Hello,

We sell table tennis equipment to clubs and keen home players, and we want a robot that serves balls to one player training alone. It should hang on the end of the table, catch the returned balls in a net and serve them again. We plan for 4,000 a year, in the middle of the market: cost matters, but it must not feel cheap.

Tables are 2,740 by 1,525 mm. Tops are 12 to 25 mm thick, some with a steel apron reaching 80 mm below the playing surface, within 100 mm of the edge. The robot must go on and off without tools, and carry a 100 N hand pressing on the middle of its ball store.

It takes 40 mm balls (40.0 to 40.6) and holds at least 80. We want speeds from 5 to 15 m/s, with topspin, backspin and sidespin, and balls spread over the table's full width at the far end line. It should serve up to 60 balls a minute, and empty its store without the player walking round to free it. He must be able to pause and adjust it from his end.

The open net should be at least 1 m wide at its narrowest, but nothing may stand out past the table's sides. Put away, the robot must fit a cupboard 400 wide, 600 deep and 950 mm high. One person carries it: 7 kg at most, with balls, adapter and handset.

It is used indoors, in dry but dusty halls. It runs on 12 V from a mains adapter and may draw 38 W. One switch must cut every drive.

We assemble in our own hall. Around us are the usual suppliers for sports and household goods: toolmakers, plastics, rubber, castings, sheet metal, tube, machining, timber, textiles, finishing and electronics.

Regards,
Product management

**Design reasoning**

**What the table and the ball demand**

The robot hangs behind the table edge, so its weight tries to tip it off. I take 6.3 kg (62 N) at the bucket's mid-depth, 145 mm behind the front plate. The ball is light (2.7 g), but it must pass every joint singly without catching.

**Hanging on the edge**

1. *A tongue above and two hooks below.* A screw clamp must be tightened each time and can work loose. With a tongue and hooks the weight itself grips. The tongue bears 28 mm ahead of the plate and the hook tips 168 mm ahead. Weight and hand give (62 + 100) N × 0.173 m = 28 N m. Over 0.14 m that is 200 N, or 100 N per tip.
2. *Hooks of 12 × 3.5 mm S355 tube.* The weakest section is at the lower screw hole, with a modulus of about 75 mm³: 100 N × 159 mm / 75 = 212 MPa, against a yield of 355. The 5 mm bore is the tapping size for M6, so the rubber tips screw straight into the tube. Their 13 mm of travel covers the range of tops.
3. *A bucket hung by its front wall.* Two 2 mm steel rim plates spread the loads of hooks, wings and pole. Eight ribs stiffen the front overhang, and six of them run on down the well's wall. I estimate 21 MPa at their feet with the hand load, to be tested.

**Getting one ball at a time out of a heap**

4. *Feed from below.* A hopper over the head would feed by gravity, but returned balls arrive at table height and would need lifting by hand. So they roll into the bucket, and a wheel pushes them up a 50 mm column with a 44 mm bore.
5. *Sprung fingers.* A rigid wheel would jam on a ball that comes late. Three TPU fingers fold back past it.
6. *Feed drive.* About nine balls (0.24 N) and the retaining leaf spring (up to 0.6 N) need 0.84 N × 30 mm = 0.025 N m. The gearmotor gives 0.52 N m, and 27 to 30 teeth make that 0.58 before losses. The surplus is for jams. The controller limits the current, backs the wheel off and sounds an alarm if the jam stays. Speed is 34 × 27/30 = 31 rpm, or 92 pockets a minute.
7. *Stirring springs.* Balls arch over a narrow funnel. Three springs on the feed shaft sweep the mouth, and the left wall is cut down 14 mm so that balls enter among them.

**Speed and spin**

8. *Two wheels.* One wheel ties spin to speed. Three would set any spin axis from the handset, but add a motor and its driver. With two, unequal speeds give topspin or backspin, and rolling the head by up to 90 degrees each way turns that into sidespin. A sprung pin clicks in every 45 degrees.
9. *Direct drive.* A 45 mm wheel at 10,000 rpm runs at 23.6 m/s. The 37 mm gap squeezes each 8 mm sponge tyre by 1.5 mm, with about 20 N at the peak. Taking a mean of 13 N, a grip of 0.8 and 22 mm of contact: 2 × 0.8 × 13 × 0.022 = 0.46 J, or about 18 m/s. Grip, not wheel speed, sets the limit.

**Aiming without catching a ball**

10. *Only pan is driven.* The far corners lie 14 degrees off centre, and pan gives 20. The head, about 0.3 kg at 0.12 m, needs 0.0043 kg m² × 26 rad/s² = 0.11 N m to reach 150 degrees/s in 0.1 s. A 0.2 N m servo through 24 to 48 teeth gives 0.4 at stall.
11. *Tilt by hand,* 20 degrees down to 35 up, held by a knob and a rubber washer. The elbow is mitred to keep 41.5 mm clear with the head right up. The narrowest bore is 41.7 mm.

**A wide net that folds**

12. *Two hinged wings.* A fixed frame over 1 m wide cannot enter the cupboard. Each wing is a 10 mm tube frame with a cloth ramp that falls at 15.6 degrees when open.
13. *Friction hinges.* Wing, arm and cloth weigh about 1.1 kg at 0.4 m: 4.3 N m. Two slot screws at 175 N, two faces each, friction 0.2 and 38 mm radius give 5.3 N m. After 0.2 mm of wear in the nylon, disc springs still give 150 N, or 4.6 N m. That is close, so the friction must be measured. The slots' ends are the stops.
14. *Arms that fold 85 degrees,* each locked upright by a ring pin.

**Power and leads**

15. Running current is 2 × 0.7 A for the wheels, 0.4 for the feed and about 0.2 for the 5 V supply: 2.0 A, or 24 W. A wheel motor stalls at 0.035 N m and runs at 0.006, so a stalled one would draw about 0.7 A × 0.035 / 0.006 = 4.1 A, or 49 W by itself. The controller therefore holds each to 0.9 A. That leaves 0.0077 N m, or 0.0017 over the full running load. Wheel and rotor, about 4.5 kg mm², then take up to 2.8 s to reach 10,000 rpm. Only after 4 s at the limit does the controller take it for a stall, and stop wheels and feed. A rocker in the bucket's wall cuts the supply to everything. A radio handset pauses and adjusts.
16. A four-core coiled lead climbs round the column. Only a short loop of thin wires moves with the head.

**How the pieces are made**

- Housings, bucket and feeder: ABS, injection moulded. At 4,000 a year the moulds pay, and they form bosses, seats and ribs in one shot. Walls need draft, and side holes need slides.
- Tongue, hinge blocks and elbow: glass-filled nylon. Gears: acetal and nylon.
- Rim and hinge plates: stamped, as each robot takes two and four. Bracket, pole plate and corner joints: laser cut and bent.
- Hooks, wings, arms and pole: bent S355 tube, powder coated.
- Net: fabric, die cut to a lattice with solid borders, then sewn.
- Feed shaft, wheel adapters and detent pin: turned.
- Bought: motors, servo, bushes, PTFE rings, switch, jack, lock pins, screws.

**Order of assembly and service**

1. Fit switch, jack, rim plates, hinge blocks and centre pole to the empty bucket.
2. Build the feeder aside, lower it in and screw it from below; add collector and column socket.
3. Build column, neck, head and top box as one unit. Set it in the socket with two screws and one plug; it comes off the same way.
4. Bolt on tongue and hooks, then the wings and arms.
5. Pull on the sewn net and close its tabs.

**Check against the brief**

The model that follows still lacks any drive for tilt and roll. Its release waits for your answer on that.

- Tops 12 to 25 mm: met, the gap adjusts from 12 to 25. Apron of 80 mm: to be tested. Once hung, the hooks pass about 100 mm below the playing surface, but swinging the tips in behind so deep an apron must be drawn out, then tried; if they catch, the hooks need another shape.
- No tools: met; the tips turn by hand.
- 100 N hand: to be tested. The hooks reach 212 MPa of 355; the bucket's ribs are only estimated. Still to be worked out: the notch at the hooks' holes, the tongue under 362 N, and creep in the ribs.
- 80 balls: met, 82 heaped in the bucket and about 9 in column, elbow and head.
- Balls to 40.6 mm: met, 0.9 mm clear at the tightest place.
- 5 to 15 m/s: to be tested. The wheels have no speed feedback, so speed may drift; if it does, each needs a sensor.
- Three spins: met; sidespin is set by hand at the head.
- Full width at the far line: met, 20 degrees against 14.
- 60 balls a minute: to be tested. I expect three pockets in four to fill, so about 69, in an uneven rhythm. Below two in three, the feed must be geared faster.
- Emptying without help: to be tested, and the weakest point. Balls may still arch over the mouth, which would then have to be widened. About nine also stay in column, elbow and head, with none behind to push them: do you count these as store? If so, a way to push them out must still be designed. The feeder needs a prototype before its moulds are cut.
- Net 1 m wide: met, 1.18 m between the arm tips. Within 1,525 mm: met, 1,484 over the pegs, if hung within 20 mm of the middle; the tongue still needs a mark for that.
- Catching returns: to be tested. The 13 mm mesh stops a ball, but if balls bounce out, the cloth must hang slacker.
- Cupboard: met, about 330 × 490 × 830 mm of 400 × 600 × 950 with the cloth tucked in. Hoods, pins and skirts must come off first, in order.
- 7 kg: not shown. The 6.3 is an estimate; if the balls' 0.25 comes on top, 0.45 is left for adapter and handset, which must be chosen and weighed.
- 12 V and 38 W: met, at 24 W in running. With both wheel motors at their 0.9 A limit, the feed at its 0.5 A limit and the 5 V supply at about 0.4 A, its pan servo stalled, it draws 2 × 0.9 + 0.5 + 0.4 = 2.7 A, or 32 W.
- Pause and adjustment from the far end: met for pause, speeds, feed rate and sweep; missed for tilt and roll, which are set at the robot. Is it enough to set these two before play, or shall each get a servo, at a higher price and with a heavier head for the pan servo to swing? Their gears, their leads past the turning joints and the load on the pan drive would then have to be worked out.
- One switch: met, but it sits low at the robot and there is no separate emergency button.
- Dusty halls: to be tested; no joint is sealed. Should the feed gears suffer, they need a cover.
- 4,000 a year: the processes suit it. Price: not costed; that must be done before release.

design.py (build123d, millimetres) builds the pieces and their assembly, and ends with product, the parts list, where each made piece names the folder of its shop programs. Its other words: bodies: what moves as one, the first standing still; joins: how the copies of a body hold; joints: a tree, each at 0 in the pose drawn; loose: taken away before the rest moves; stops: copies that meet at the end of a range; couples: gears, screws, belts and cables; followers: pushed along until they touch; springs: their two ends; order: each copy with the way it comes from, and how far; show: about six seconds of the product at work; stands: false if it is held, hung or bolted down; mounted: what a wall, door or bench holds; comes_out: pulls right out; slings: cloth or cord fast to two bodies; bends: pressed aside as the other moves; in_place: wound, tied or threaded where it sits; yearly: how many are made in a year; spec: the ratings, loads, sizes and flows of such a product; drives: what moves each axis; tools: tool points with their payload; harnesses: wires and cables with their ends, holds and runs, cut to length. Part 1 of 3:

FILE: design.py
"""Table tennis serving robot: two-wheel head on a feed column, ball bucket, table hooks and folding return net."""

import math
from collections import namedtuple

from build123d import *


BALL_D = 40
WALL = 2
DRAFT = 0.6
PILOT, TAP_CLEAR, M3_CLEAR, M4_CLEAR = 2.3, 3.3, 3.4, 4.5
SMALL_PILOT = 1.7
BOSS_D, WELL_D, WELL_BORE, WELL_FLOOR = 6.5, 9, 6, 2.5  # screw bosses, and wells that sink a screw's head
WASHER_T, LARGE_WASHER_T = 0.8, 1
# Three 12 x 4.2 x 0.4 disc springs in series, 2.4 high when free. The nut draws them flat and goes back half a turn: 175 N, and still 150 N after 0.2 of wear
DISCS, DISC_T, DISC_H, DISC_STACK = 3, 0.4, 0.58, 1.55

# Bucket and rim. Rows: height, half width, front, back, corner radius.
DEPTH = 290
MID_Y = DEPTH / 2
ENDS = ((0, 1), (DEPTH, -1))  # the outer face of each rim plate, and the way inward
RIM_W, RIM_H, RIM_T, RIM_TOP = 300, 40, 2, 190
RIM_ROWS = (159, 178)
HOOK_X, BUCKET_SCREW_X, PIVOT_X, CLAMP_X = 31, 58, 106, 144
POLE_SCREW_Z, POLE_PLATE_Z = RIM_ROWS[0], 169
BUCKET_Z, FLOOR_Z, TRAY_TOP, UPSTAND_TOP = 2.5, 5.5, 134, 186
BUCKET_OUT = [(BUCKET_Z, 60, 41, 273, 41), (105, 77, 31, 280, 51), (116, 142.5, 8, 284, 37), (127.5, 161.7, RIM_T, DEPTH - RIM_T, 40), (TRAY_TOP, 162, RIM_T, DEPTH - RIM_T, 40)]
BUCKET_IN = [(FLOOR_Z, 56.9, 44.3, 269.7, 37.7), (108.3, 73.8, 34.3, 276.7, 47.6), (119.4, 141.2, 10.5, 281.4, 34.5), (129.4, 158.5, 4.7, 285.3, 37), (TRAY_TOP, 158.8, 4.6, 285.4, 37)]
UPSTAND_T = (2.6, 2)  # at its root and at its top
RIB_T, RIB_TOP, RIB_HEAD, RIB_KNEE = 1.5, 184, 14, 126  # the ribs that carry the overhang into the well
RIB_ANKLE, RIB_TOE, RIB_BLEND = 106, 88, 40  # their feet run out along the well's wall, under the collector
RIBS = (((7, 40, 42, 44), (21, 40, 44, 48), (44.5, 46, 54, 62), (75, 56, 90, 150)), ((44.5, 22, 25, 27), (75, 32, 56, 80)))  # front and back: x, and reach at knee, ankle and toe
PANEL_X, PANEL_Y, PANEL_H = -58, (92, 156), 50  # recess for switch and jack
SWITCH_Y, JACK_Y, INLET_Z = 110, 140, 30
JACK_HOLE = 8.2  # 5.5 x 2.1 jack, M8
SWITCH_HOLE = (SWITCH_Y - 9.6, SWITCH_Y + 9.6, INLET_Z - 6.45, INLET_Z + 6.45)  # KCD1 rocker cut-out
TAPE_L, TAPE_W, TAPE_T = 200, 6, 1  # hook tape on the tray's sides, for the skirts' hems
CLIP_POST, CLIP_Z, CLIP_REACH, CLIP_T = (-54, 190), 16, 8.5, 1.2

# Table mount, for tops 12 to 25 thick
BRACKET_T, BRACKET_HALF, BRACKET_TOP, BRACKET_WEB = 3, 53, 211, 45
EAR = [(-BRACKET_T, 192), (7, 192), (7, 178), (30, 178), (30, 217), (7, 217), (7, BRACKET_TOP), (-BRACKET_T, BRACKET_TOP)]
CROSS_BOLT = (22, 208)
TONGUE_Z, TONGUE_T, TONGUE_HALF, TONGUE_L = 197, 3.5, 66, 73
TONGUE_RIBS = (-32, -11, 11, 32)
TONGUE_SCREW = (38, 205.5)
PAD_T = 5
HOOK_D, HOOK_WALL, HOOK_BEND = 12, 3.5, 24
HOOK_Y, HOOK_TOP = -BRACKET_T - HOOK_D / 2, 190
HOOK_SPLAY, HOOK_REACH = 24, 159
HOOK_KNEE, HOOK_HEEL, HOOK_END = 80, 62, 158
TIP_D, TIP_L, TIP_T = 16, 22, 7
TIP_TRAVEL, TIP_SEAT, TIP_BOLT, TIP_THREAD = 13, 5.5, (6, 25, 10, 4), 26  # the tips screw down, so that it hangs level on a thick top
TIP_Z = HOOK_END + TIP_TRAVEL + TIP_T

# Wings. s runs along a wing from its pivot, n square to it.
PIVOT_Z = RIM_ROWS[1]
WING_ANGLE, WING_OPEN, WING_SHUT = 42, 10, 85
BLOCK_T, HINGE_T = 6.5, 2
TUBE_D, TUBE_WALL, TUBE_BEND = 10, 2, 20
HINGE_Y = RIM_T + BLOCK_T
LEG_Y = HINGE_Y + HINGE_T + TUBE_D / 2
WING_ROOT, WING_L, WING_N = 8, 620, 6
LOW_ROD, TOP_ROD = (47, -46), (573, WING_N)
ROD_D, ROD_L, ROD_THREAD, ROD_HEAD = 4, 279, 12, (7, 2)
ARM_S, ARM_FOLD, ARM_TAIL = 591, 85, 7
CORNER_T, CORNER_BEND, CORNER_GAP, CORNER_LEAN = 2, 1.5, TUBE_D + 0.6, 6
CORNER_FOOT, CORNER_TOP, CORNER_REACH = -13, 38, 10.5
LOCK_D, LOCK_HOLE, LOCK_Z, LOCK_L = 5, 5.2, 30, 20  # ring pin that locks the arm upright
ARM_Y = DEPTH - LEG_Y + TUBE_D / 2 + CORNER_T + CORNER_GAP / 2
ARM_KNEE, ARM_RISE, ARM_REACH = 404, 528, 150
PEG_D, PEG_L, PEG_HEAD, PEG_Y, PEG_ANGLE = 6, 33, (9, 2), 195, 45
POLE_Y, POLE_FOOT, POLE_KNEE, POLE_TOP, POLE_REACH = DEPTH + TUBE_D / 2, 150, 623, 735, 135
POLE_PLATE_W, POLE_PLATE_H, POLE_PLATE_T, POLE_GROOVE = 80, 38, 2, TUBE_D + 0.4

NET_T, STRAND, NET_PITCH, RAMP_PITCH = 0.5, 3.2, 16.5, 14
BORDER, SEAM_GAP = 8, 0.3  # the width of the binding, and of the lapped seams
CREASE_R, CREASE_BORDER, TAPED_FOLD = 0.5, 1.6, 115  # sharper folds are bound like edges
RAMP_W, RAMP_BAND = 248, 58
SLEEVE_R, SLEEVE_WRAP, SLEEVE_TAIL = 2.05, 200, 11
TAB_W, TAB_T, TAB_LEG, TAB_LEAN, TAB_BEND, TAB_TAIL = 22, 1, 14.1, 18, 2, 12
TABS_S = (110, 320, 515)
POCKET_L, LOOP_WRAP, LOOP_W, ARM_LOOP, LEG_LOOP = 166, 358, 10, 75, 50.6
LOOPS_Y = (PEG_Y - PEG_D / 2, PEG_Y + PEG_D / 2 + LOOP_W)

# Feeder, about the pickup wheel's axis
COLUMN_Y, FEED_Z, PICKUP_R = 235, 70, 30
FEED_Y = COLUMN_Y - PICKUP_R
CHANNEL, FEEDER_T = 21.5, 2.5  # half the width of the ball passage
FEEDER_X, TRACK_R = CHANNEL + FEEDER_T, PICKUP_R + CHANNEL
MOUTH_Y, MOUTH_TOP, RISER_TOP = -92, 10, 75
CHUTE_END = 220  # where the chute meets the round track
FEEDER_BOSSES = [(-66, -38), (46, -40), (61, 8), (MOUTH_Y - 7, 2.5)]
LUG_X, LUG_H = 27.5, 11
FOOT_LUGS, MOUTH_LUG, TOP_LUGS = (-64, 44), -70, (PICKUP_R - 20, PICKUP_R + 20)
BUSH_X, BUSH_FLANGE, END_FLOAT, GEAR_W, HUB_L, HUB_RELIEF = 28, 2, 0.5, 6, 10, 2.5
GEAR_X = BUSH_X + BUSH_FLANGE + END_FLOAT
SHAFT_D, SHAFT_FLAT, SHAFT_L, SHAFT_THREAD = 6, 2.5, 2 * (GEAR_X + HUB_L), 6  # the washers seat on its ends, so the screws leave the float as it is
PLATE_T, POST_D = 3, 7
MODULE, BACKLASH = 1, 0.15
MAIN_TEETH, TRANSFER_TEETH, PINION_TEETH, TRAIN_ANGLES = 30, 40, 27, (208, 189, 180)
GEARMOTOR_PCD = 31  # 37 mm gearmotor face
FINGER_ROOT, FINGER_RAKE, FINGER_BOW, FINGER_ARC = 8, -8, 22, 68
FINGER_W, FINGER_T, FINGER_ANGLE, FINGER_SLOT = 10, 3.4, 36, 38
STIR_X, STIR_SEAT, STIR_L, STIR_D, STIR_WIRE, STIR_LEAD = -28.3, 12, 50, 6, 1.1, 93
COLLECTOR = [(0, 31, MOUTH_Y - 4, -25, 6), (26, 72.5, -169.5, 70.5, 46.5)]
SILL_DIP, SILL_FRONT, SILL_BACK, SILL_R = 14, -48, -17, 5  # the left wall is cut down, so that the balls enter among the springs, which break their arches
SCOOP, SCOOP_T = [(-SILL_DIP, 31, SILL_FRONT, 0, 6), (26, 70, -88, 62, 40)], 3  # the collector dips to that sill; its thickness is taken upright
HUB_NOTCH = (-SHAFT_L / 2 - 4.5, STIR_X, -12, 12, 4)  # the scoop passes over the stirrer hub and its screw

# Column, neck and top box, about the column's axis
COLUMN_D, COLUMN_WALL, COLUMN_FOOT, COLUMN_TOP = 50, 3, 160, 326
COLUMN_SCREWS, COLUMN_SEAT, COLUMN_INSERT = (202, 318), 27, 4  # M3 heat-set inserts
SOCKET_Z, SOCKET_TOP, SOCKET_FLANGE = FEED_Z + RISER_TOP, 214, 3
COIL_R, COIL_PITCH, COIL_Z, COIL_TURNS, LEAD_D = 31, 12, 223, 8, 5.7
DECK_Z, DECK_T, LID_TOP = 400, 2.5, 438
NECK_H, COLLAR_L, NECK_SILL = DECK_Z - COLUMN_TOP, 26, 11
NECK_OUT = [(4, 32, -30, 29, 22, 27), (30, 46, -30.5, 30.5, 5, 32), (NECK_H, 47, -31, 31, 5, 32)]
NECK_IN = [(6, 30.8, -28, 27.1, 19, 25.4), (30.5, 44, -28.5, 28.5, 3, 30), (NECK_H, 45, -29, 29, 3, 30)]
BOX = (57, -32, 33, 4, 40)  # half width, front, back, front and back radius
BOX_SCREWS = [(x, y) for x in (-51, 51) for y in (-25, -3)]
LEDGE = 3  # the deck stands out under the lid's front
BARREL_SWEEP, LID_RELIEF = (-33, 33, -40, -27), 1  # deck and lid are cut back over the raised barrel
SPACER_TOP = 14
LEAD_HOLE, LOOP_HOLE, SERVO_HOLE = (-30, 18), (51.5, -12), (33, 16)
BOARD_Z, BOARD_T, BOARD_CORNER, BOARD_HOLE = 8, 1.6, 1.5, 3.2
BOARD_OUTLINE = [(-46, -28), (25, -28), (25, 28), (-19, 28), (-19, 8), (-46, 8)]
BOARD_HOLES, BOARD_EYE = [(-41.5, -23.5), (-41.5, 3.5), (20.5, -13), (20.5, 23.5)], 18

# Pan drive and elbow
PAN_RANGE, SECTOR_TEETH, PAN_TEETH, SERVO_ANGLE = 20, 48, 24, -20
PAN_GEAR_Z, PAN_GEAR_W, PAN_HUB_D, TANG = 17.3, 5, 12, 8
SERVO_SEAT, SERVO_SHIFT, SERVO_LUGS = 4.5, 5.5, 28  # 12 x 23 mini servo
BARREL_Z, ELBOW_R, PASSAGE_D, TUBE_OD = 370, 30, 43, 47
ELBOW_Z, TILT_Y = BARREL_Z - ELBOW_R, COLUMN_Y - ELBOW_R
PAN_STOP, PAN_LUG = PAN_RANGE + 2, 6
SPLINE_D, SPLINE_TEETH = 4.8, 20  # servo spline
SPIGOT_L, POST_TOP, NUT_TOP = 12, 59.5, 52.3
ELBOW_EARS = [(-28, 1.6), (22, 24)]
TILT_DOWN, TILT_UP, ELBOW_MITRE = 20, 35, 12  # the mitre keeps 41.5 clear for the balls with the head right up
TRUNNION_D, CHEEK_IN, CHEEK_OUT, CHEEK_R = 10, 25, 28.5, 13
TRUNNION_END, SHOULDER_D, GRIP_T = CHEEK_OUT - 0.8, 18, 1
KNOB_D, KNOB_H, KNOB_FLOOR, KNOB_FACE = 24, 12, 4, 21.5  # on the right, where the head's weight tightens it; it squeezes a rubber washer behind the cheek

# Head, about the middle between its wheels
HEAD_REACH = 91  # the head's back clears the lid through the whole sweep, at every tilt and roll
HEAD_Y = TILT_Y - HEAD_REACH
HEAD_FRONT, HEAD_BACK, HEAD_FRONT_H, HEAD_BACK_H = -33, 36.5, 66, 70
HEAD_SIDE = [(48, -76), (41, -48), (39.5, -30), (43.5, -8), (53, 12), (59, 38), (49, 76)]
FORE_SCREW, REAR_SCREW, HEAD_POST = (-23, 56), (25, 58), 34
MUZZLE_D, MUZZLE_LIP, MUZZLE_BACK, MUZZLE_TICKS = 62, -45, -28.2, 24
WHEEL_D, WHEEL_W, TREAD_T, WHEEL_GAP = 45, 16, 8, 37  # sponge tyres of 35 Shore A: a ball squeezes each by 19%, with about 20 N
WHEEL_Z = (WHEEL_D + WHEEL_GAP) / 2
MOTOR_X, MOTOR_PLATE, MOTOR_HOLES, MOTOR_L = 12.5, 2.5, 17, 30.8  # 370 motor face
ADAPTER_D, ADAPTER_TOP, ADAPTER_SEAT, ADAPTER_END = 8, 9.5, 1.5, -6
ADAPTER_SHANK, ADAPTER_BORE, ADAPTER_THREAD = 6, 2, 5  # pressed on the knurled 2 mm spindle
ROLL_RANGE, ROLL_STEP, ROLL_STOP_L = 90, 45, 2.4
RING_D, RING_W, RINGS_Y = 50, 5, (22.1, 33.9)
LIP_D, LIP_Y = 54, (29.8, 33.8)
DETENT_Y, DETENT_TIP, DETENT_FLOOR, DETENT_D, DETENT_L, DETENT_POINT = 31.3, 25.5, 44, 4, 10, 1.5
LEAF_T, LEAF_W, LEAF_BEND, LEAF_HOLE, LEAF_SEAT, LEAF_SCREW_Y = 0.3, 6, 1.5, 2.4, 28.5, -29
LEAF = [(3.5, 0.15), (-5.5, 0.15), (-28, -10.5), (-30, -9.2)]
GROMMET_Z = -36

ADD, CUT = Mode.ADD, Mode.SUBTRACT
ALONG_X, ALONG_Y = Plane.YZ, Plane.ZX  # sketches on these read (y, z) and (z, x)
SIDES = (1, -1)


# Features that many pieces share

def polar(radius, angle):
    return radius * math.cos(math.radians(angle)), radius * math.sin(math.radians(angle))


def outline(*corners):
    """A sketch through corners (x, y), or (x, y, radius) where they are rounded."""
    with BuildSketch() as sketch:
        with BuildLine():
            Polyline([c[:2] for c in corners], close=True)
        make_face()
        for x, y, *radius in corners:
            if radius and radius[0]:
                fillet(sketch.vertices().sort_by_distance((x, y, 0))[0], radius[0])
    return sketch.face()


def oblong(x0, x1, y0, y1, radius=0):
    return outline((x0, y0, radius), (x1, y0, radius), (x1, y1, radius), (x0, y1, radius))


def plan(half, front, back, front_r, back_r=None, inset=0):
    """A symmetric plan with rounded corners."""
    half, front, back, front_r, back_r = half - inset, front + inset, back - inset, front_r - inset, (back_r or front_r) - inset
    return outline((-half, front, max(front_r, 1)), (half, front, max(front_r, 1)), (half, back, back_r), (-half, back, back_r))


def hexagon(flats, x=0, y=0):
    return Pos(x, y) * outline(*(polar(flats / math.sqrt(3), 60 * k) for k in range(6)))


def splined(play=0):
    return outline(*(polar(SPLINE_D / 2 + play - 0.25 * (k % 2), 180 * k / SPLINE_TEETH) for k in range(2 * SPLINE_TEETH)))


def flatted(d, flat):
    """A round with one flat, toward +x."""
    with BuildSketch() as sketch:
        Circle(d / 2)
        with Locations((flat + d / 2, 0)):
            Rectangle(d, d, mode=CUT)
    return sketch.face()


def tub(rows):
    """A body lofted through rows of (height, plan)."""
    return Solid.make_loft([Pos(0, 0, z) * plan(*row).outer_wire() for z, *row in rows], ruled=True)


def prism(sketch, start, end, draft=0, on=Plane.XY):
    """The sketch extruded from start to end, narrowing by the draft."""
    solid = Solid.extrude(sketch, (0, 0, abs(end - start)))
    if draft:
        solid = solid.draft([f for f in solid.faces() if abs(f.normal_at().Z) < 0.5], Plane.XY, draft)
    return on.offset(start).location * (solid if end > start else solid.mirror(Plane.XY))


def peg(d, start, end, spot=(0, 0), draft=0, on=Plane.XY):
    """A round of diameter d at start, narrowing by the draft toward end."""
    high = abs(end - start)
    base = Plane(on.from_local_coords((*spot, start)), on.x_dir, on.z_dir * (1 if end > start else -1))
    if draft:
        return Solid.make_cone(d / 2, d / 2 - high * math.tan(math.radians(draft)), high, base)
    return Solid.make_cylinder(d / 2, high, base)


def pad(sketch, start, end, draft=0, on=Plane.XY):
    add(prism(sketch, start, end, draft, on))


def pocket(sketch, start, end, draft=0, on=Plane.XY):
    add(prism(sketch, start, end, draft, on), mode=CUT)


def bosses(d, start, end, spots=((0, 0),), draft=0, on=Plane.XY):
    add([peg(d, start, end, spot, draft, on) for spot in spots])


def holes(d, start, end, spots=((0, 0),), draft=0, on=Plane.XY):
    add([peg(d, start, end, spot, draft, on) for spot in spots], mode=CUT)


def pilots(start, end, spots, on=Plane.XY):
    """Cored holes for the 2.9 tapping screws."""
    holes(PILOT + 0.1, start, end, spots, DRAFT, on)


def turned(*profile, axis=Axis.Z, mode=ADD):
    """Revolves corners (radius, place along the axis) about Z or Y."""
    revolve((Plane.XZ if axis == Axis.Z else Plane.XY) * outline(*profile), axis, mode=mode)


def bent_section(points, thickness, radius):
    """The section of a strip whose middle runs through the points."""
    with BuildSketch() as sketch:
        with BuildLine():
            FilletPolyline(points, radius=radius + thickness / 2)
        trace(line_width=thickness)
    return sketch.face()


def bent_tube(points, d, wall, radius):
    with BuildLine() as path:
        FilletPolyline(points, radius=radius)
    with BuildSketch(Plane(points[0], z_dir=Vector(points[1]) - Vector(points[0]))) as ring:
        Circle(d / 2)
        Circle(d / 2 - wall, mode=CUT)
    sweep(ring.sketch.face(), path.wire())


def toothed(teeth, count=None):
    """A 20 degree involute wheel with a tooth on +x, or a sector of so many teeth."""
    pitch = MODULE * teeth / 2
    base, root, tip = pitch * math.cos(math.radians(20)), pitch - 1.25 * MODULE, pitch + MODULE
    involute = lambda r: math.tan(math.acos(base / r)) - math.acos(base / r)
    half = lambda r: math.degrees((math.pi * MODULE / 2 - BACKLASH) / (2 * pitch) + involute(pitch) - involute(max(r, base)))
    step = 360 / teeth
    middles = [step * (k - (count - 1) / 2) for k in range(count)] if count else [step * k for k in range(teeth)]
    edges = []
    for a in middles:
        rise, fall = ([polar(r, a + way * half(r)) for r in (root, pitch, tip)] for way in (-1, 1))
        edges += [Edge.make_line(polar(root, a - step / 2), rise[0]), Edge.make_three_point_arc(*rise), Edge.make_line(rise[2], fall[2]),
                  Edge.make_three_point_arc(*fall[::-1]), Edge.make_line(fall[0], polar(root, a + step / 2))]
    if count:
        edges += [Edge.make_line(edges[-1] @ 1, (0, 0)), Edge.make_line((0, 0), edges[0] @ 0)]
    return Face(Wire(edges))


def wing_point(s, y, n, side=1):
    (sx, sz), (nx, nz) = polar(s, WING_ANGLE), polar(n, WING_ANGLE + 90)
    return side * (PIVOT_X + sx + nx), y, PIVOT_Z + sz + nz


def upstand(z):
    """The thickness of the bucket's front and back wall at that height."""
    return UPSTAND_T[0] + (UPSTAND_T[1] - UPSTAND_T[0]) * (z - TRAY_TOP) / (UPSTAND_TOP - TRAY_TOP)


# Bucket, rim and table mount

BUCKET_SCREWS = [(z, side * BUCKET_SCREW_X) for side in SIDES for z in RIM_ROWS]
HOOK_SCREWS = [(z, side * HOOK_X) for side in SIDES for z in RIM_ROWS]
POLE_SCREWS = HOOK_SCREWS + [(POLE_SCREW_Z, 0)]
WALL_SCREWS = (BUCKET_SCREWS + HOOK_SCREWS, BUCKET_SCREWS + POLE_SCREWS)  # front and back
FOOT_SCREWS = [(side * LUG_X, FEED_Y + y) for side in SIDES for y in FOOT_LUGS]
BUCKET_MID = [[(a + b) / 2 for a, b in zip(*rows)] for rows in zip(BUCKET_OUT, BUCKET_IN)] + [[UPSTAND_TOP, 160.4, 3.3, 286.7, 38.5]]
UPSTAND = [(-120, TRAY_TOP), (120, TRAY_TOP), (118, 149.5), (96, 149.5), (92, UPSTAND_TOP), (-92, UPSTAND_TOP), (-96, 149.5), (-118, 149.5)]


def panel_recess(grown=0):
    """The flat place for switch and jack in the well's left wall."""
    y0, y1 = PANEL_Y[0] - grown, PANEL_Y[1] + grown
    recess = prism(outline((y0 - 2, 0), (y1 + 2, 0), (y1, PANEL_H + grown, 4), (y0, PANEL_H + grown, 4)), -90, PANEL_X + grown + bool(grown), on=ALONG_X)
    return recess & prism(oblong(-100, PANEL_X + grown + 0.3, 0, DEPTH), 0, 60, DRAFT) if grown else recess


def bucket_ribs():
    for (face, way), ribs in zip(ENDS, RIBS):
        for x, knee, ankle, toe in ((side * x, *reach) for side in SIDES for x, *reach in ribs):
            edge = ((0, 0), (toe + 2, 0), (toe, RIB_TOE), (ankle, RIB_ANKLE, RIB_BLEND), (knee, RIB_KNEE, RIB_BLEND), (RIB_HEAD, RIB_TOP), (0, RIB_TOP))
            side_view = outline(*((face + way * y, *rest) for y, *rest in edge))
            yield prism(side_view, x - 5, x + 5, on=ALONG_X) & prism(oblong(x - RIB_T / 2, x + RIB_T / 2, 0, DEPTH), RIB_TOP, 0, -0.52)


def make_bucket():
    with BuildPart() as part:
        add(tub(BUCKET_OUT))
        add(panel_recess(), mode=CUT)
        add(tub(BUCKET_IN) - panel_recess(WALL), mode=CUT)
        for face, way in ((RIM_T, 1), (DEPTH - RIM_T, -1)):
            wedge = outline((face, TRAY_TOP), (face + way * UPSTAND_T[0], TRAY_TOP), (face + way * UPSTAND_T[1], UPSTAND_TOP), (face, UPSTAND_TOP))
            add(prism(wedge, -RIM_W / 2, RIM_W / 2, on=ALONG_X) & prism(outline(*UPSTAND), 0, -DEPTH, on=Plane.XZ))
        add([rib & tub(BUCKET_MID) for rib in bucket_ribs()])
        feet = [(x, y) for x in (-52, 52) for y in (75, 240)]
        bosses(12, BUCKET_Z, 0, feet, 3)
        holes(9, 0, BUCKET_Z, feet, 3)
        bosses(6, BUCKET_Z, 0, [(0, MID_Y)], 2)
        pad(oblong(CLIP_POST[0] - 5, CLIP_POST[0], CLIP_POST[1] - 1, CLIP_POST[1] + 1), FLOOR_Z, CLIP_Z - 1, 1)
        bosses(5.6, FLOOR_Z, CLIP_Z, [CLIP_POST], DRAFT)
        pilots(CLIP_Z, FLOOR_Z, [CLIP_POST])
        for (face, way), spots in zip(ENDS, WALL_SCREWS):
            holes(M4_CLEAR + 0.5, face, face + way * 6, spots, on=ALONG_Y)
        holes(3.6, BUCKET_Z, FLOOR_Z, FOOT_SCREWS)
        holes(JACK_HOLE, PANEL_X - 1, PANEL_X + 4, [(JACK_Y, INLET_Z)], on=ALONG_X)
        pocket(oblong(*SWITCH_HOLE), PANEL_X - 1, PANEL_X + 4, on=ALONG_X)
    return part.part


def make_rim_plate():
    middle = RIM_TOP - RIM_H / 2
    with BuildPart() as part:
        with BuildSketch():
            RectangleRounded(RIM_W, RIM_H, 3)
            with Locations([(side * x, z - middle) for side in SIDES for x in (HOOK_X, BUCKET_SCREW_X, PIVOT_X, CLAMP_X) for z in RIM_ROWS] + [(0, POLE_SCREW_Z - middle)]):
                Circle(M4_CLEAR / 2, mode=CUT)
        extrude(amount=RIM_T)
    return part.part


def make_hinge_block():
    """Carries a hinge plate clear of the rim's nuts, and is its friction face"""
    half, drop = (CLAMP_X - PIVOT_X) / 2, RIM_ROWS[0] - RIM_ROWS[1]
    upper, lower = ([(side * half, y) for side in SIDES] for y in (0, drop))
    with BuildPart() as part:
        pad(oblong(-half - 6, half + 6, drop - 7, 7, 3), 0, 2.5, 1)
        bosses(10, 2.5, BLOCK_T, upper, 1)
        bosses(11.4, 2.5, BLOCK_T - 0.5, lower, 1)
        for y in (0, drop):
            pad(oblong(-half, half, y - 0.9, y + 0.9), 2.5, BLOCK_T - 1, 1)
        holes(4.3, 0, BLOCK_T, upper + lower)
        for spot in lower:
            pocket(hexagon(7.3, *spot), BLOCK_T, 2.5, 1)
    return part.part


def make_tongue_bracket():
    """Its origin lies on the rim's top edge."""
    mid = BRACKET_HALF - BRACKET_T / 2
    with BuildPart() as part:
        pad(bent_section([(-mid, 35), (-mid, -BRACKET_T / 2), (mid, -BRACKET_T / 2), (mid, 35)], BRACKET_T, BRACKET_T), -RIM_H, RIM_H)
        add(prism(outline(*((y, z - RIM_TOP, 2 * (y > 0)) for y, z in EAR)), -60, 60, on=ALONG_X), mode=Mode.INTERSECT)
        pad(outline((-BRACKET_WEB, -RIM_H, 3), (BRACKET_WEB, -RIM_H, 3), (BRACKET_WEB, 5), (-BRACKET_WEB, 5)), 0, BRACKET_T, on=Plane.XZ)
        spots = HOOK_SCREWS + [(TONGUE_SCREW[1], side * TONGUE_SCREW[0]) for side in SIDES]
        holes(M4_CLEAR, -BRACKET_T, 0, [(z - RIM_TOP, x) for z, x in spots], on=ALONG_Y)
        holes(M4_CLEAR, -60, 60, [(CROSS_BOLT[0], CROSS_BOLT[1] - RIM_TOP)], on=ALONG_X)
    return part.part


TONGUE_HOOD = BRACKET_TOP + 0.3 - TONGUE_Z
TONGUE_FACE = -BRACKET_T - TONGUE_T


def make_tongue():
    top, half = TONGUE_HOOD + 3, BRACKET_HALF - BRACKET_T - 0.2
    with BuildPart() as part:
        right = [(26, -TONGUE_L - 2, 30), (TONGUE_HALF + 7, -TONGUE_L + 3, 22), (52, -26, 25), (47, -BRACKET_T - 0.15)]
        pad(outline((0, -TONGUE_L + 5, 40), *right, *((-x, *rest) for x, *rest in right[::-1])), 0, TONGUE_T)
        fillet([e for e in part.edges().group_by(Axis.Z)[-1] if e.center().Y < TONGUE_FACE], 1.5)
        pad(outline((TONGUE_FACE - 0.05, 1), (-BRACKET_T - 0.15, 1), (-BRACKET_T, TONGUE_HOOD), (28, TONGUE_HOOD), (28, top, 1), (TONGUE_FACE + 0.12, top, 2.5)), -45, 45, on=ALONG_X)
        for side in SIDES:
            pad(outline((15, top), (15.5, 6, 3), (27.5, 6, 3), (28, top)), side * 45, side * half, on=ALONG_X)
            pad(oblong(side * 15, side * 35, 17, 26, 1.5), top, top + 1.2, 3)
        for x in TONGUE_RIBS:
            add(prism(oblong(x - 1.2, x + 1.2, -60, -3), 1, top, DRAFT) & prism(outline((-58, 1), (-58, TONGUE_T + 0.5), (-4, top - 2.5), (-4, 1)), -half, half, on=ALONG_X))
        holes(M4_CLEAR, TONGUE_FACE, 0, [(TONGUE_SCREW[1] - TONGUE_Z, side * TONGUE_SCREW[0]) for side in SIDES], on=ALONG_Y)
        holes(M4_CLEAR, -half, half, [(CROSS_BOLT[0], CROSS_BOLT[1] - TONGUE_Z)], on=ALONG_X)
    return part.part


def make_tongue_pad():
    with BuildPart() as part:
        extrude(outline((-52, -28, 8), (-60, -92, 20), (2, -62, 30), (52, -62, 12), (46, -28, 8)), PAD_T)
    return part.part


def hook_path(side):
    x = side * HOOK_SPLAY
    return [(0, 0, 0), (0, 0, HOOK_KNEE - HOOK_TOP), (x, -HOOK_REACH, HOOK_HEEL - HOOK_TOP), (x, -HOOK_REACH, HOOK_END - HOOK_TOP)]


def make_right_hook():
    with BuildPart() as part:
        bent_tube(hook_path(1), HOOK_D, HOOK_WALL, HOOK_BEND)
        holes(M4_CLEAR, -HOOK_D, HOOK_D, [(z - HOOK_TOP, 0) for z in RIM_ROWS], on=ALONG_Y)
        holes(TIP_BOLT[0], HOOK_END - HOOK_TOP, HOOK_END - HOOK_TOP - TIP_THREAD, [(HOOK_SPLAY, -HOOK_REACH)])
    return part.part


def make_left_hook():
    with BuildPart() as part:
        mirror(make_right_hook(), Plane.YZ)
    return part.part


def make_hook_tip():
    """Moulded over the head of its bolt; the skirt hides the thread."""
    d, _, flats, high = TIP_BOLT
    with BuildPart() as part:
        turned((0, -TIP_T), (HOOK_D / 2 + 0.25, -TIP_T), (HOOK_D / 2 + 0.4, -TIP_L), (TIP_D / 2 - 0.4, -TIP_L), (TIP_D / 2 + 0.5, 0, 1), (0, 0))
        pocket(hexagon(flats), -TIP_SEAT, high - TIP_SEAT)
        holes(d, -TIP_T, -TIP_SEAT)
    return part.part


# Wings and poles

def make_hinge_plate():
    s, n = LOW_ROD
    slot, rim = CLAMP_X - PIVOT_X, 45.5
    with BuildPart() as part:
        with BuildSketch() as sketch:
            with BuildLine():
                Polyline((0, -rim), (-9, -rim), (-9, 12), (s + 3.5, 12), (s + 3.5, n), (s - 3.5, n), (s - 3.5, -rim / 2), polar(rim, -30))
                RadiusArc(polar(rim, -30), (0, -rim), rim)
            make_face()
            fillet([v for v in sketch.vertices() if v.Y > -30 or v.X < -1], 1.5)
            with Locations(LOW_ROD):
                Circle(5.5)
            with Locations((0, 0), LOW_ROD):
                Circle(2.15, mode=CUT)
            SlotArc(Edge.make_circle(slot, start_angle=-WING_SHUT, end_angle=-WING_OPEN), M4_CLEAR, mode=CUT)
        extrude(amount=HINGE_T / 2, both=True)
    return part.part


LEG = MID_Y - LEG_Y
WING_PATH = [(WING_ROOT, -LEG, 0), (WING_L, -LEG, 0), (WING_L, LEG, 0), (WING_ROOT, LEG, 0)]
ARM_PATH = [(0, 0, -ARM_TAIL), (0, 0, ARM_KNEE), (0, -ARM_REACH, ARM_RISE)]
POLE_PATH = [(0, 0, POLE_FOOT - POLE_SCREW_Z), (0, 0, POLE_KNEE - POLE_SCREW_Z), (0, -POLE_REACH, POLE_TOP - POLE_SCREW_Z)]
TUBE_HOLE = 4.3


def make_right_wing_frame():
    with BuildPart() as part:
        bent_tube(WING_PATH, TUBE_D, TUBE_WALL, TUBE_BEND)
        holes(TUBE_HOLE, -MID_Y, MID_Y, [(0, TOP_ROD[0])], on=ALONG_Y)
        holes(TUBE_HOLE, 0, MID_Y, [(0, ARM_S)], on=ALONG_Y)
    return part.part


def make_left_wing_frame():
    with BuildPart() as part:
        mirror(make_right_wing_frame(), Plane.YZ)
    return part.part


def make_net_peg():
    with BuildPart() as part:
        bosses(PEG_D, 0, PEG_L)
        bosses(PEG_HEAD[0], PEG_L, PEG_L + PEG_HEAD[1])
    return part.part


def make_ramp_rod():
    with BuildPart() as part:
        bosses(ROD_D, 0, -ROD_L)
        bosses(ROD_HEAD[0], 0, ROD_HEAD[1])
    return part.part


CORNER_SLOPE, CORNER_SIDE = math.tan(math.radians(CORNER_LEAN)), (CORNER_GAP + CORNER_T) / 2
CORNER_WEB = CORNER_TOP * CORNER_SLOPE + (TUBE_D + CORNER_T) / 2 + 0.05
CORNER_LUG = -CORNER_REACH - CORNER_BEND - CORNER_T / 2
CORNER_SECTION = [(-CORNER_REACH, -CORNER_SIDE), (CORNER_WEB, -CORNER_SIDE), (CORNER_WEB, CORNER_SIDE), (CORNER_LUG, CORNER_SIDE), (CORNER_LUG, -4)]
FOLDED_RISE, FOLDED_RUN = polar(1, ARM_FOLD - CORNER_LEAN)
CORNER_LUG_TOP = ((CORNER_REACH + CORNER_BEND) * FOLDED_RISE - TUBE_D / 2 - 0.02) / FOLDED_RUN
LOCK_X = LOCK_Z * CORNER_SLOPE - (TUBE_D + LOCK_HOLE) / 2
CORNER_HOLES = ((TUBE_HOLE, 0, 0), (LOCK_HOLE, LOCK_X, LOCK_Z))


def make_right_corner_joint():
    """A channel welded to the wing's leg. Its cheeks carry the arm fore and aft, well above the pivot's hole; web and lug are the stops"""
    with BuildPart() as part:
        pad(bent_section(CORNER_SECTION, CORNER_T, CORNER_BEND), CORNER_FOOT, CORNER_TOP)
        pocket(oblong(-CORNER_REACH, 2 * CORNER_LUG, -TUBE_D, TUBE_D), CORNER_LUG_TOP, CORNER_TOP)
        for d, x, z in CORNER_HOLES:
            holes(d, -TUBE_D, TUBE_D, [(z, x)], on=ALONG_Y)
    return part.part


def make_left_corner_joint():
    with BuildPart() as part:
        mirror(make_right_corner_joint(), Plane.YZ)
    return part.part


def make_net_arm():
    with BuildPart() as part:
        bent_tube(ARM_PATH, TUBE_D, TUBE_WALL, TUBE_BEND)
        holes(TUBE_HOLE, -TUBE_D, TUBE_D, on=ALONG_Y)
    return part.part


def make_centre_pole():
    with BuildPart() as part:
        bent_tube(POLE_PATH, TUBE_D, TUBE_WALL, TUBE_BEND)
        holes(TUBE_HOLE, -TUBE_D, TUBE_D, on=ALONG_Y)
    return part.part


POLE_FLANK = (POLE_GROOVE + POLE_PLATE_T) / 2
POLE_PLATE = [(x, y + POLE_PLATE_T / 2) for x, y in ((-POLE_PLATE_W / 2, 0), (-POLE_FLANK, 0), (-POLE_FLANK, TUBE_D), (POLE_FLANK, TUBE_D), (POLE_FLANK, 0), (POLE_PLATE_W / 2, 0))]
POLE_PLATE_HOLES = [(z - POLE_PLATE_Z, x) for z, x in POLE_SCREWS]


def make_pole_plate():
    """Its square groove fits the centre pole, and holds it upright on the back of the rim"""
    with BuildPart() as part:
        extrude(bent_section(POLE_PLATE, POLE_PLATE_T, POLE_PLATE_T), POLE_PLATE_H / 2, both=True)
        holes(M4_CLEAR, -1, 2 * TUBE_D, POLE_PLATE_HOLES, on=ALONG_Y)
    return part.part


# Net: a few large panels, cut for the wings' open stop. Left and right come from the same die.

def lattice(corners, hems, pitch):
    """The mesh's openings inside an anticlockwise outline, kept off each edge by its hem."""
    edges = list(zip(corners, corners[1:] + corners[:1], hems))
    step, reach = pitch / math.sqrt(2), (pitch - STRAND - 0.1) / math.sqrt(2)
    spans = [range(int(min(v) // step), int(max(v) // step) + 2) for v in zip(*corners)]
    openings = []
    for x, y in ((i * step, j * step) for i in spans[0] for j in spans[1] if (i + j) % 2):
        cell = [(x + reach, y), (x, y + reach), (x - reach, y), (x, y - reach)]
        for a, b, hem in edges:
            length = math.dist(a, b)
            ux, uy = (b[0] - a[0]) / length, (b[1] - a[1]) / length
            inside = lambda p: (p[1] - a[1]) * ux - (p[0] - a[0]) * uy - hem
            kept = []
            for p, q in zip(cell, cell[1:] + cell[:1]):
                if inside(p) > 0:
                    kept.append(p)
                if inside(p) * inside(q) < 0:
                    t = inside(p) / (inside(p) - inside(q))
                    kept.append((p[0] + t * (q[0] - p[0]), p[1] + t * (q[1] - p[1])))
            cell = kept
        cell = [p for p, q in zip(cell, cell[1:] + cell[:1]) if math.dist(p, q) > 1]
        sides = list(zip(cell, cell[1:] + cell[:1]))
        if len(cell) > 2 and sum(p[0] * q[1] - q[0] * p[1] for p, q in sides) > 0.8 * STRAND * sum(math.dist(p, q) for p, q in sides):
            openings.append(cell)
    return openings


def mesh_face(corners, hems, pitch):
    return Face(Wire.make_polygon(corners), [Wire.make_polygon(cell[::-1]) for cell in lattice(corners, hems, pitch)])


def around(corners):
    """Each corner, between the one before and the one after."""
    return list(zip(corners[-1:] + corners[:-1], corners, corners[1:] + corners[:1]))


def facet_plane(facet, side=1):
    a, b, c = (Vector(side * x, y, z) for x, y, z in facet[:3])
    return Plane(a, b - a, (b - a).cross(c - a))


def beyond(facets, a, b):
    """The normal of the facet that lies across the edge from a to b, if there is one."""
    return [facet_plane(facet).z_dir for facet in facets if (b, a) in (corner[1:] for corner in around(facet))]


def fold_angle(panel, a, b):
    """How far the cloth folds toward its face at that edge; 0 where it ends there."""
    return sum(normal.get_signed_angle(*beyond(panel.facets, b, a), Vector(b) - Vector(a)) for normal in beyond(panel.facets + panel.sewn_on, a, b))


def setback(panel, a, b):
    fold = math.radians(abs(fold_angle(panel, a, b)))
    return (CREASE_R + NET_T / 2) * math.tan(fold / 2) + NET_T / math.sin(fold) * len(beyond(panel.sewn_on, a, b)) if fold else SEAM_GAP


def corner_relief(panel, corner, other):
    """How far short of a corner the edge from the other stops, so that the folds that meet there stay apart."""
    angle = lambda a, b: min((Vector(a) - corner).get_angle(Vector(b) - corner), 90) if other in (a, b) else 45
    return max((setback(panel, a, p) + setback(panel, p, b) + CREASE_BORDER) / math.sin(math.radians(angle(a, b))) for facet in panel.facets for a, p, b in around(facet) if p == corner)


def facet_edges(panel, facet):
    """The start, end and fold of each edge in the facet's plane, drawn in by what the fold takes."""
    plane, edges = facet_plane(facet), {}
    for _, a, b in around(facet):
        start, end = (plane.to_local_coords(Vector(corner)) for corner in (a, b))
        way = (end - start).normalized()
        inward = Vector(-way.Y, way.X) * setback(panel, a, b)
        edges[a, b] = start + inward + way * corner_relief(panel, a, b), end + inward - way * corner_relief(panel, b, a), fold_angle(panel, a, b)
    return edges


def facet_pattern(edges):
    corners = [tuple(point)[:2] for *ends, _ in edges.values() for point in ends]
    return mesh_face(corners, [hem for *_, fold in edges.values() for hem in (CREASE_BORDER if 0 < abs(fold) < TAPED_FOLD else BORDER, BORDER)], NET_PITCH)


def seam_allowance(start, end):
    """It laps the next panel's border, and is trimmed off toward the corners."""
    way = (end - start).normalized() * BORDER
    out = Vector(way.Y, -way.X)
    return Face(Wire.make_polygon([end, start, start + out + 3 * way, end + out - 3 * way]))


def net_panel(panel, side=1):
    """One piece of cloth as it hangs, about its first facet. Its slack lies in flat folds"""
    sheet = lambda face: Solid.extrude(Pos(0, 0, -NET_T / 2) * face, (0, 0, NET_T))
    cloth = []
    for facet in panel.facets:
        place, edges = Location(facet_plane(panel.facets[0], side)).inverse() * Location(facet_plane(facet, side)), facet_edges(panel, facet)
        cloth.append(place * sheet(facet_pattern(edges)))
        for (a, b), (start, end, fold) in edges.items():
            sewn = beyond(panel.sewn_on, a, b)
            if sewn or fold and a < b:
                crease = Axis(start + (0, 0, math.copysign(CREASE_R + NET_T / 2, side * fold)), (start - end) * side * fold)
                section = Face.extrude(Pos(0, 0, -NET_T / 2) * Edge.make_line(start, end), (0, 0, NET_T))
                cloth.append(place * Solid.revolve(section, abs(fold), crease))
            if sewn:
                cloth.append(place * sheet(seam_allowance(start, end)).rotate(crease, abs(fold)))
    with BuildPart() as part:
        add(cloth, clean=False)
    return part.part


def both_sides(facets):
    return facets + [[(-x, y, z) for x, y, z in facet[::-1]] for facet in facets]


NET_LEAN = math.degrees(math.atan2(ARM_Y - DEPTH + LEG_Y, ARM_KNEE))


def back_point(s, n):
    """A point of the net's back, which leans from the wing's rear leg to the arm's knee."""
    return wing_point(s, DEPTH - LEG_Y + n * math.tan(math.radians(NET_LEAN)), WING_N + n)


POCKET_R = TUBE_D / 2 + NET_T
INNER_S, OUTER_S = ARM_S - POCKET_R + SEAM_GAP, ARM_S + POCKET_R + NET_T / 2
PEAK, KNEE = wing_point(INNER_S, ARM_Y - ARM_REACH, WING_N + ARM_RISE), back_point(INNER_S, ARM_KNEE)
ROOT, SAG = back_point(54, POCKET_R - SEAM_GAP), back_point(205, 218)
HEM, FOLD, VALLEY = (150, 238, 234), (226, 230, 480), (88, 115, 538)  # the pleat holds the spare cloth: it pays out as the wings open
CROWN, NAPE = (POCKET_R, POLE_Y - POLE_REACH, POLE_TOP), (POCKET_R, 285, 631)
BACK_PLANE = facet_plane([HEM, FOLD, NAPE])
SPINE = [tuple(BACK_PLANE.intersect(Axis((0, 0, z), (0, 1, 0)))) for z in (POLE_KNEE - 5, HEM[2])]
HOOD_PEAK, HOOD_KNEE = wing_point(OUTER_S, ARM_Y - ARM_REACH, WING_N + ARM_RISE), wing_point(OUTER_S, ARM_Y, WING_N + ARM_KNEE)
HOOD_FOOT = wing_point(OUTER_S, ARM_Y, WING_N + CORNER_TOP + 3)
PEG_END = Vector(TUBE_D / 2 + PEG_L - 4, PEG_D / 2 - 1).rotate(Axis.Z, PEG_ANGLE)
PEG_TOP = wing_point(WING_L + PEG_END.X, PEG_Y, WING_N + PEG_END.Y)
ROD_X, _, ROD_Z = wing_point(LOW_ROD[0], 0, LOW_ROD[1])
TAPE_Z, TAPE_X = ((low + high) / 2 for low, high in zip(BUCKET_OUT[3][:2], BUCKET_OUT[4]))
TAPE_LEAN = (BUCKET_OUT[4][1] - TAPE_X) / (TRAY_TOP - TAPE_Z)
SLEEVE, FLAP_N = SLEEVE_R + NET_T, WING_N + POCKET_R + NET_T / 2

# A panel's facets, each a list of corners, and the facets of the panels that it is sewn on
Panel = namedtuple("Panel", "facets sewn_on", defaults=[[]])
SIDE_NET = Panel([[ROOT, back_point(INNER_S - 26, 7), back_point(INNER_S, 62), KNEE, SAG]])
DRAPE_NET = Panel([[VALLEY, FOLD, PEAK], [SAG, PEAK, FOLD], [SAG, KNEE, PEAK], [NAPE, FOLD, VALLEY], [NAPE, VALLEY, CROWN]], SIDE_NET.facets)
BACK_NET = Panel(both_sides([[HEM, FOLD, NAPE, *SPINE], [HEM, SAG, FOLD], [HEM, ROOT, SAG]]), both_sides(SIDE_NET.facets + DRAPE_NET.facets))
HOOD_NET = Panel([[HOOD_PEAK, HOOD_FOOT, HOOD_KNEE], [HOOD_FOOT, HOOD_PEAK, PEG_TOP]])
FLAP_NET = Panel([[wing_point(100, 205, -24), wing_point(WING_L, 150, FLAP_N), wing_point(WING_L, 256, FLAP_N), wing_point(86, 266, -25)]])
SKIRT_NET = Panel([[*((TAPE_X + TAPE_T + 0.1, y, TAPE_Z - TAPE_W / 2 - SEAM_GAP) for y in (30, 260)), *((ROD_X - 0.7, y, ROD_Z - 2.4) for y in (260, 30))]])


def make_side_net():
    return net_panel(SIDE_NET)


def make_right_drape_net():
    return net_panel(DRAPE_NET)


def make_left_drape_net():
    return net_panel(DRAPE_NET, -1)


def make_back_net():
    return net_panel(BACK_NET)


def make_right_hood_net():
    return net_panel(HOOD_NET)


def make_left_hood_net():
    return net_panel(HOOD_NET, -1)


def make_flap_net():
    return net_panel(FLAP_NET)


def make_skirt_net():
    return net_panel(SKIRT_NET)


RAMP_L = math.dist(LOW_ROD, TOP_ROD)
RAMP_ANGLE = math.degrees(math.atan2(TOP_ROD[1] - LOW_ROD[1], TOP_ROD[0] - LOW_ROD[0]))


def ramp_pattern(extra=0):
    """The ramp between its rods, longer by extra at each end."""
    x0, x1, y = -extra, RAMP_L + extra, RAMP_W / 2
    return mesh_face([(x0, -y), (x1, -y), (x1, y), (x0, y)], [6, 6 + extra, 6, RAMP_BAND + extra], RAMP_PITCH)


def wrap_section(radius, thickness, start, angle, legs):
    """Cloth wrapped anticlockwise round a rod, with a straight leg before and after."""
    with BuildSketch() as sketch:
        with BuildLine():
            arc = CenterArc((0, 0), radius + thickness / 2, start, angle)
            for end, leg in enumerate(legs):
                if leg:
                    Line(arc @ end, arc @ end + (arc % end) * (leg if end else -leg))
        trace(line_width=thickness)
    return sketch.face()


def make_ramp_net():
    sleeve = prism(wrap_section(SLEEVE_R, NET_T, 90, SLEEVE_WRAP, (0, SLEEVE_TAIL)), -RAMP_W / 2, RAMP_W / 2, on=Plane.XZ)
    with BuildPart() as part:
        add(Solid.extrude(Pos(0, 0, SLEEVE_R) * ramp_pattern(), (0, 0, NET_T)), clean=False)
        add([sleeve, sleeve.mirror(Plane.YZ.offset(RAMP_L / 2))], clean=False)
    return part.part


def cloth_band(d, width):
    with BuildPart() as part:
        extrude(wrap_section(d / 2, NET_T, -90, LOOP_WRAP, (0, 0)), -width)
    return part.part


def make_pole_pocket():
    return cloth_band(TUBE_D, POCKET_L)


def make_frame_loop():
    return cloth_band(TUBE_D, LOOP_W)


def make_peg_sleeve():
    return cloth_band(PEG_D, PEG_L)


def make_net_tab():
    """Its tails lie flat on both faces of the net."""
    with BuildPart() as part:
        with BuildSketch(Plane.YZ):
            with BuildLine():
                wrap = CenterArc((0, 0), (TUBE_D + TAB_T) / 2, -90, 90 + TAB_LEAN)
                leg = PolarLine(wrap @ 1, TAB_LEG, 90 + TAB_LEAN)
                bend = JernArc(leg @ 1, leg % 1, TAB_BEND + TAB_T / 2, -TAB_LEAN)
                PolarLine(bend @ 1, TAB_TAIL, 90)
            trace(line_width=TAB_T)
            mirror(about=Plane.YZ)
        extrude(amount=TAB_W / 2, both=True)
    return part.part


# Feeder

TRAIN = [polar(MODULE * (TRANSFER_TEETH + teeth) / 2, angle) for teeth, angle in zip((MAIN_TEETH, TRANSFER_TEETH, PINION_TEETH), TRAIN_ANGLES)]
*POSTS, GEARMOTOR = [tuple(map(sum, zip(*TRAIN[:n]))) for n in (1, 2, 3)]
GEARMOTOR_HOLES = [polar(GEARMOTOR_PCD / 2, a) for a in (0, 120, 240)]
GEARMOTOR_SCREWS = [(GEARMOTOR[0] + y, GEARMOTOR[1] + z) for y, z in GEARMOTOR_HOLES]
FEEDER_FOOT = FLOOR_Z - FEED_Z
FEEDER_LUGS = [*((y, FEEDER_FOOT, 1) for y in FOOT_LUGS), (MOUTH_LUG, MOUTH_TOP, -1), *((y, RISER_TOP, -1) for y in TOP_LUGS)]
FEEDER_SIDE = [(-82, FEEDER_FOOT), (55, FEEDER_FOOT), (55, -4), (67, 2, 3), (67, 14, 3), (55, 20), (55, RISER_TOP), (5, RISER_TOP), (5, MOUTH_TOP + 8), (COLLECTOR[0][3], MOUTH_TOP),
               (MOUTH_Y - 14, MOUTH_TOP), (MOUTH_Y - 14, -3, 3), (-95, -3), (-82, -12)]
POST_END = GEAR_X + GEAR_W + 0.3


def track_section():
    """The wall that the balls run on: down the chute, round the pickup wheel and up the riser. The chute has no corner: a ball that a finger pushes back rides up it."""
    outer, front, top = TRACK_R + FEEDER_T, MOUTH_Y - FEEDER_T, MOUTH_TOP - 0.1
    lip, under = polar(TRACK_R, CHUTE_END), polar(outer, CHUTE_END)
    with BuildSketch() as sketch:
        with BuildLine():
            Polyline((TRACK_R, 0), (TRACK_R, RISER_TOP - 0.1), (outer, RISER_TOP - 0.1), (outer, 0))
            RadiusArc((outer, 0), under, outer)
            Polyline(under, (front, top - 1.3), (front, top), (MOUTH_Y, top), lip)
            RadiusArc(lip, (TRACK_R, 0), -TRACK_R)
        make_face()
    return sketch.face()

def feeder_half(side):
    """What both halves have: side wall, track, stripper, bearing boss and screw lugs."""
    stripper = PICKUP_R - CHANNEL
    pad(outline(*FEEDER_SIDE), side * CHANNEL, side * FEEDER_X, on=ALONG_X)
    pad(track_section(), side * CHANNEL, 0, DRAFT, ALONG_X)
    pad(oblong(stripper - FEEDER_T, stripper, 14, RISER_TOP - 0.1), side * CHANNEL, 0, DRAFT, ALONG_X)
    pocket(oblong(0, 12, 0, FINGER_SLOT), 0, side * (FINGER_W / 2 + 2), 1, ALONG_X)
    bosses(15.05, side * FEEDER_X, side * BUSH_X, draft=DRAFT, on=ALONG_X)
    holes(10.06, side * CHANNEL, side * BUSH_X, on=ALONG_X)
    bosses(1.2, side * CHANNEL, side * (BUSH_X - 1), [polar(5.5, angle) for angle in range(0, 360, 60)], on=ALONG_X)  # crush ribs for the bush
    for y, z, way in FEEDER_LUGS:
        tip = side * (LUG_X + BOSS_D / 2)
        lug = prism(outline((side * FEEDER_X, y - 3.3), (tip, y - 3.1, 2.8), (tip, y + 3.1, 2.8), (side * FEEDER_X, y + 3.3)), z, z + way * LUG_H)
        add(lug & prism(oblong(y - 5, y + 5, z, z + way * LUG_H), side * FEEDER_X, side * 35, DRAFT, ALONG_X))
        pilots(z, z + way * LUG_H, [(side * LUG_X, y)])


def make_right_feeder_half():
    with BuildPart() as part:
        feeder_half(1)
        bosses(BOSS_D + 0.5, CHANNEL, 0, FEEDER_BOSSES, DRAFT, ALONG_X)
        for mouth in (0, FEEDER_X):
            pilots(mouth, FEEDER_X / 2, FEEDER_BOSSES, ALONG_X)
        holes(4.8, 0, 1.7, FEEDER_BOSSES[::2], on=ALONG_X)
    return part.part


def make_left_feeder_half():
    with BuildPart() as part:
        feeder_half(-1)
        sill = [(y, MOUTH_TOP - SILL_DIP, SILL_R) for y in (SILL_FRONT, SILL_BACK)]
        pocket(outline((MOUTH_LUG + 5, MOUTH_TOP), *sill, (SILL_BACK + 9, 2 * MOUTH_TOP)), -CHANNEL, -FEEDER_X, on=ALONG_X)
        bosses(WELL_D, 0, -CHANNEL, FEEDER_BOSSES, -DRAFT, ALONG_X)
        bosses(4.5, 0, 1.5, FEEDER_BOSSES[::2], on=ALONG_X)
        holes(WELL_BORE, -WELL_FLOOR, -FEEDER_X, FEEDER_BOSSES, -DRAFT, ALONG_X)
        holes(TAP_CLEAR - 0.2, 2, -WELL_FLOOR, FEEDER_BOSSES[::2], on=ALONG_X)
        holes(TAP_CLEAR, 0, -WELL_FLOOR, FEEDER_BOSSES[1::2], on=ALONG_X)
    return part.part


def make_gear_plate():
    seat, end = GEAR_X - FEEDER_X, POST_END - FEEDER_X
    with BuildPart() as part:
        extrude(outline((-127, -44.5, 12), (53, -44.5, 4), (67, 2, 5), (67, 16, 4), (5, 16, 5), (-25, 8, 5), (-61, 8, 2), (-64, -3, 2), (-76, -3, 2), (-79, 8, 2), (-100, 8, 5),
                        (-127, -4, 12)), PLATE_T)
        bosses(POST_D + 2.5, PLATE_T, seat, POSTS, 1)
        bosses(POST_D, seat, end, POSTS, DRAFT)
        chamfer(part.edges().group_by(Axis.Z)[-1], 0.4)
        holes(5, 0, seat - WELL_FLOOR, POSTS, 1)
        pilots(end, 0, POSTS)
        holes(15.15, 0, PLATE_T)
        holes(12.15, 0, PLATE_T, [GEARMOTOR])
        holes(M3_CLEAR, 0, PLATE_T, GEARMOTOR_SCREWS)
        holes(3.6, 0, PLATE_T, FEEDER_BOSSES)
    return part.part


def webbed_gear(teeth, hub):
    extrude(toothed(teeth), GEAR_W)
    holes(MODULE * (teeth - 7.5), GEAR_W, 2.5, draft=2)
    bosses(12, 2.5, hub, draft=1)


def shaft_seat(play):
    """A bore with a flat, led in at its mouth and relieved at its far end."""
    pocket(flatted(SHAFT_D + play, SHAFT_FLAT + play / 2), 0, HUB_L)
    holes(SHAFT_D + 0.8, 0, 0.5, draft=45)
    holes(SHAFT_D + 0.6, HUB_L, HUB_L - HUB_RELIEF, draft=1)


def make_main_gear():
    with BuildPart() as part:
        webbed_gear(MAIN_TEETH, HUB_L)
        shaft_seat(0.1)
    return part.part


def make_transfer_gear():
    with BuildPart() as part:
        webbed_gear(TRANSFER_TEETH, GEAR_W)
        holes(POST_D + 0.2, 0, GEAR_W)
    return part.part


def make_feed_pinion():
    with BuildPart() as part:
        webbed_gear(PINION_TEETH, HUB_L)
        shaft_seat(-0.08)
    return part.part


def make_feed_shaft():
    end = SHAFT_L / 2
    with BuildPart() as part:
        Cylinder(SHAFT_D / 2, SHAFT_L)
        chamfer(part.edges().filter_by(GeomType.CIRCLE), 0.4)
        for side in SIDES:
            pocket(oblong(SHAFT_FLAT, SHAFT_D, -SHAFT_D, SHAFT_D), side * (GEAR_X - END_FLOAT), side * end)
            holes(3, side * end, side * (end - SHAFT_THREAD))
            holes(2.5, side * end, side * (end - SHAFT_THREAD - 2))
        holes(2, -SHAFT_D, SHAFT_D, on=ALONG_X)
    return part.part


FIRST_FINGER, PIN_L = 180, 14
FINGER_R = (Vector(FINGER_ROOT, 0) + polar(2 * FINGER_BOW * math.sin(math.radians(FINGER_ARC / 2)), FINGER_RAKE + FINGER_ARC / 2)).length


def finger_section():
    """Three sprung fingers, hooked forward so that they cup a ball. They push the queue, and fold back past a ball that comes late or lies on another.
    In TPU of 95 Shore A a fingertip gives 1 mm under 0.3 N at first, and more stiffly as the ball nests."""
    with BuildSketch() as finger:
        with BuildLine(mode=Mode.PRIVATE):
            bow = JernArc((FINGER_ROOT, 0), polar(1, FINGER_RAKE), FINGER_BOW, FINGER_ARC)
        SlotArc(bow.edge(), FINGER_T)
    with BuildSketch() as sketch:
        Circle(FINGER_ROOT + 0.5)
        with PolarLocations(0, 3, start_angle=FIRST_FINGER):
            add(finger.face())
        fillet([v for v in sketch.vertices() if math.hypot(v.X, v.Y) < FINGER_ROOT + 1 and abs(v.Y) > 0.1], 2)
    return sketch.face()


def make_pickup_wheel():
    with BuildPart() as part:
        extrude(Pos(0, 0, -FINGER_W / 2) * finger_section(), FINGER_W, taper=DRAFT)
        holes(SHAFT_D + 0.1, -FINGER_W, FINGER_W)
        holes(2, -PIN_L / 2, FINGER_ROOT + 2, on=ALONG_X)
    return part.part


STIR_Z = -STIR_X - GEAR_X
STIR_ANGLES = [120 * k - FIRST_FINGER - STIR_LEAD for k in range(3)]
BELL_BORE, STIR_PEG = 16, STIR_D - 2 * STIR_WIRE + 0.3


def make_stirrer_hub():
    """A bell over the bearing boss, so that the springs sweep the edge of the feeder's mouth."""
    r, mouth = BELL_BORE / 2, STIR_Z - STIR_D / 2 - 0.2
    with BuildPart() as part:
        turned((0, 0), (r, 0), (r + 0.1, mouth), (r + 2.2, mouth), (r + 2.3, STIR_Z), (r + 2.2, 2.3), (6.5, 2.3), (6.3, HUB_L), (0, HUB_L))
        for angle in STIR_ANGLES:
            spoke = Plane((0, 0, STIR_Z), (0, 0, 1), (*polar(1, angle), 0))
            bosses(STIR_D, r + 1, STIR_SEAT, on=spoke)
            bosses(STIR_PEG, STIR_SEAT, STIR_SEAT + 8, on=spoke)
            bosses(STIR_PEG, STIR_SEAT + 8, STIR_SEAT + 9, draft=30, on=spoke)
        shaft_seat(0.1)
    return part.part


def make_stirring_spring():
    with BuildPart() as part:
        bosses(STIR_D, 0, STIR_L)
        holes(STIR_D - 2 * STIR_WIRE, 0, STIR_L)
    return part.part


def funnel(lift, rows=COLLECTOR):
    """The room over the collector's underside, lifted so far."""
    (z0, *low), (z1, *high) = rows
    return tub([(z0 + lift, *low), (z1 + lift, *high), (z1 + lift + WALL, *high)])


def scoop(lift):
    """The same over the dip in its left half."""
    return funnel(lift, SCOOP).split(ALONG_X, Keep.BOTTOM)
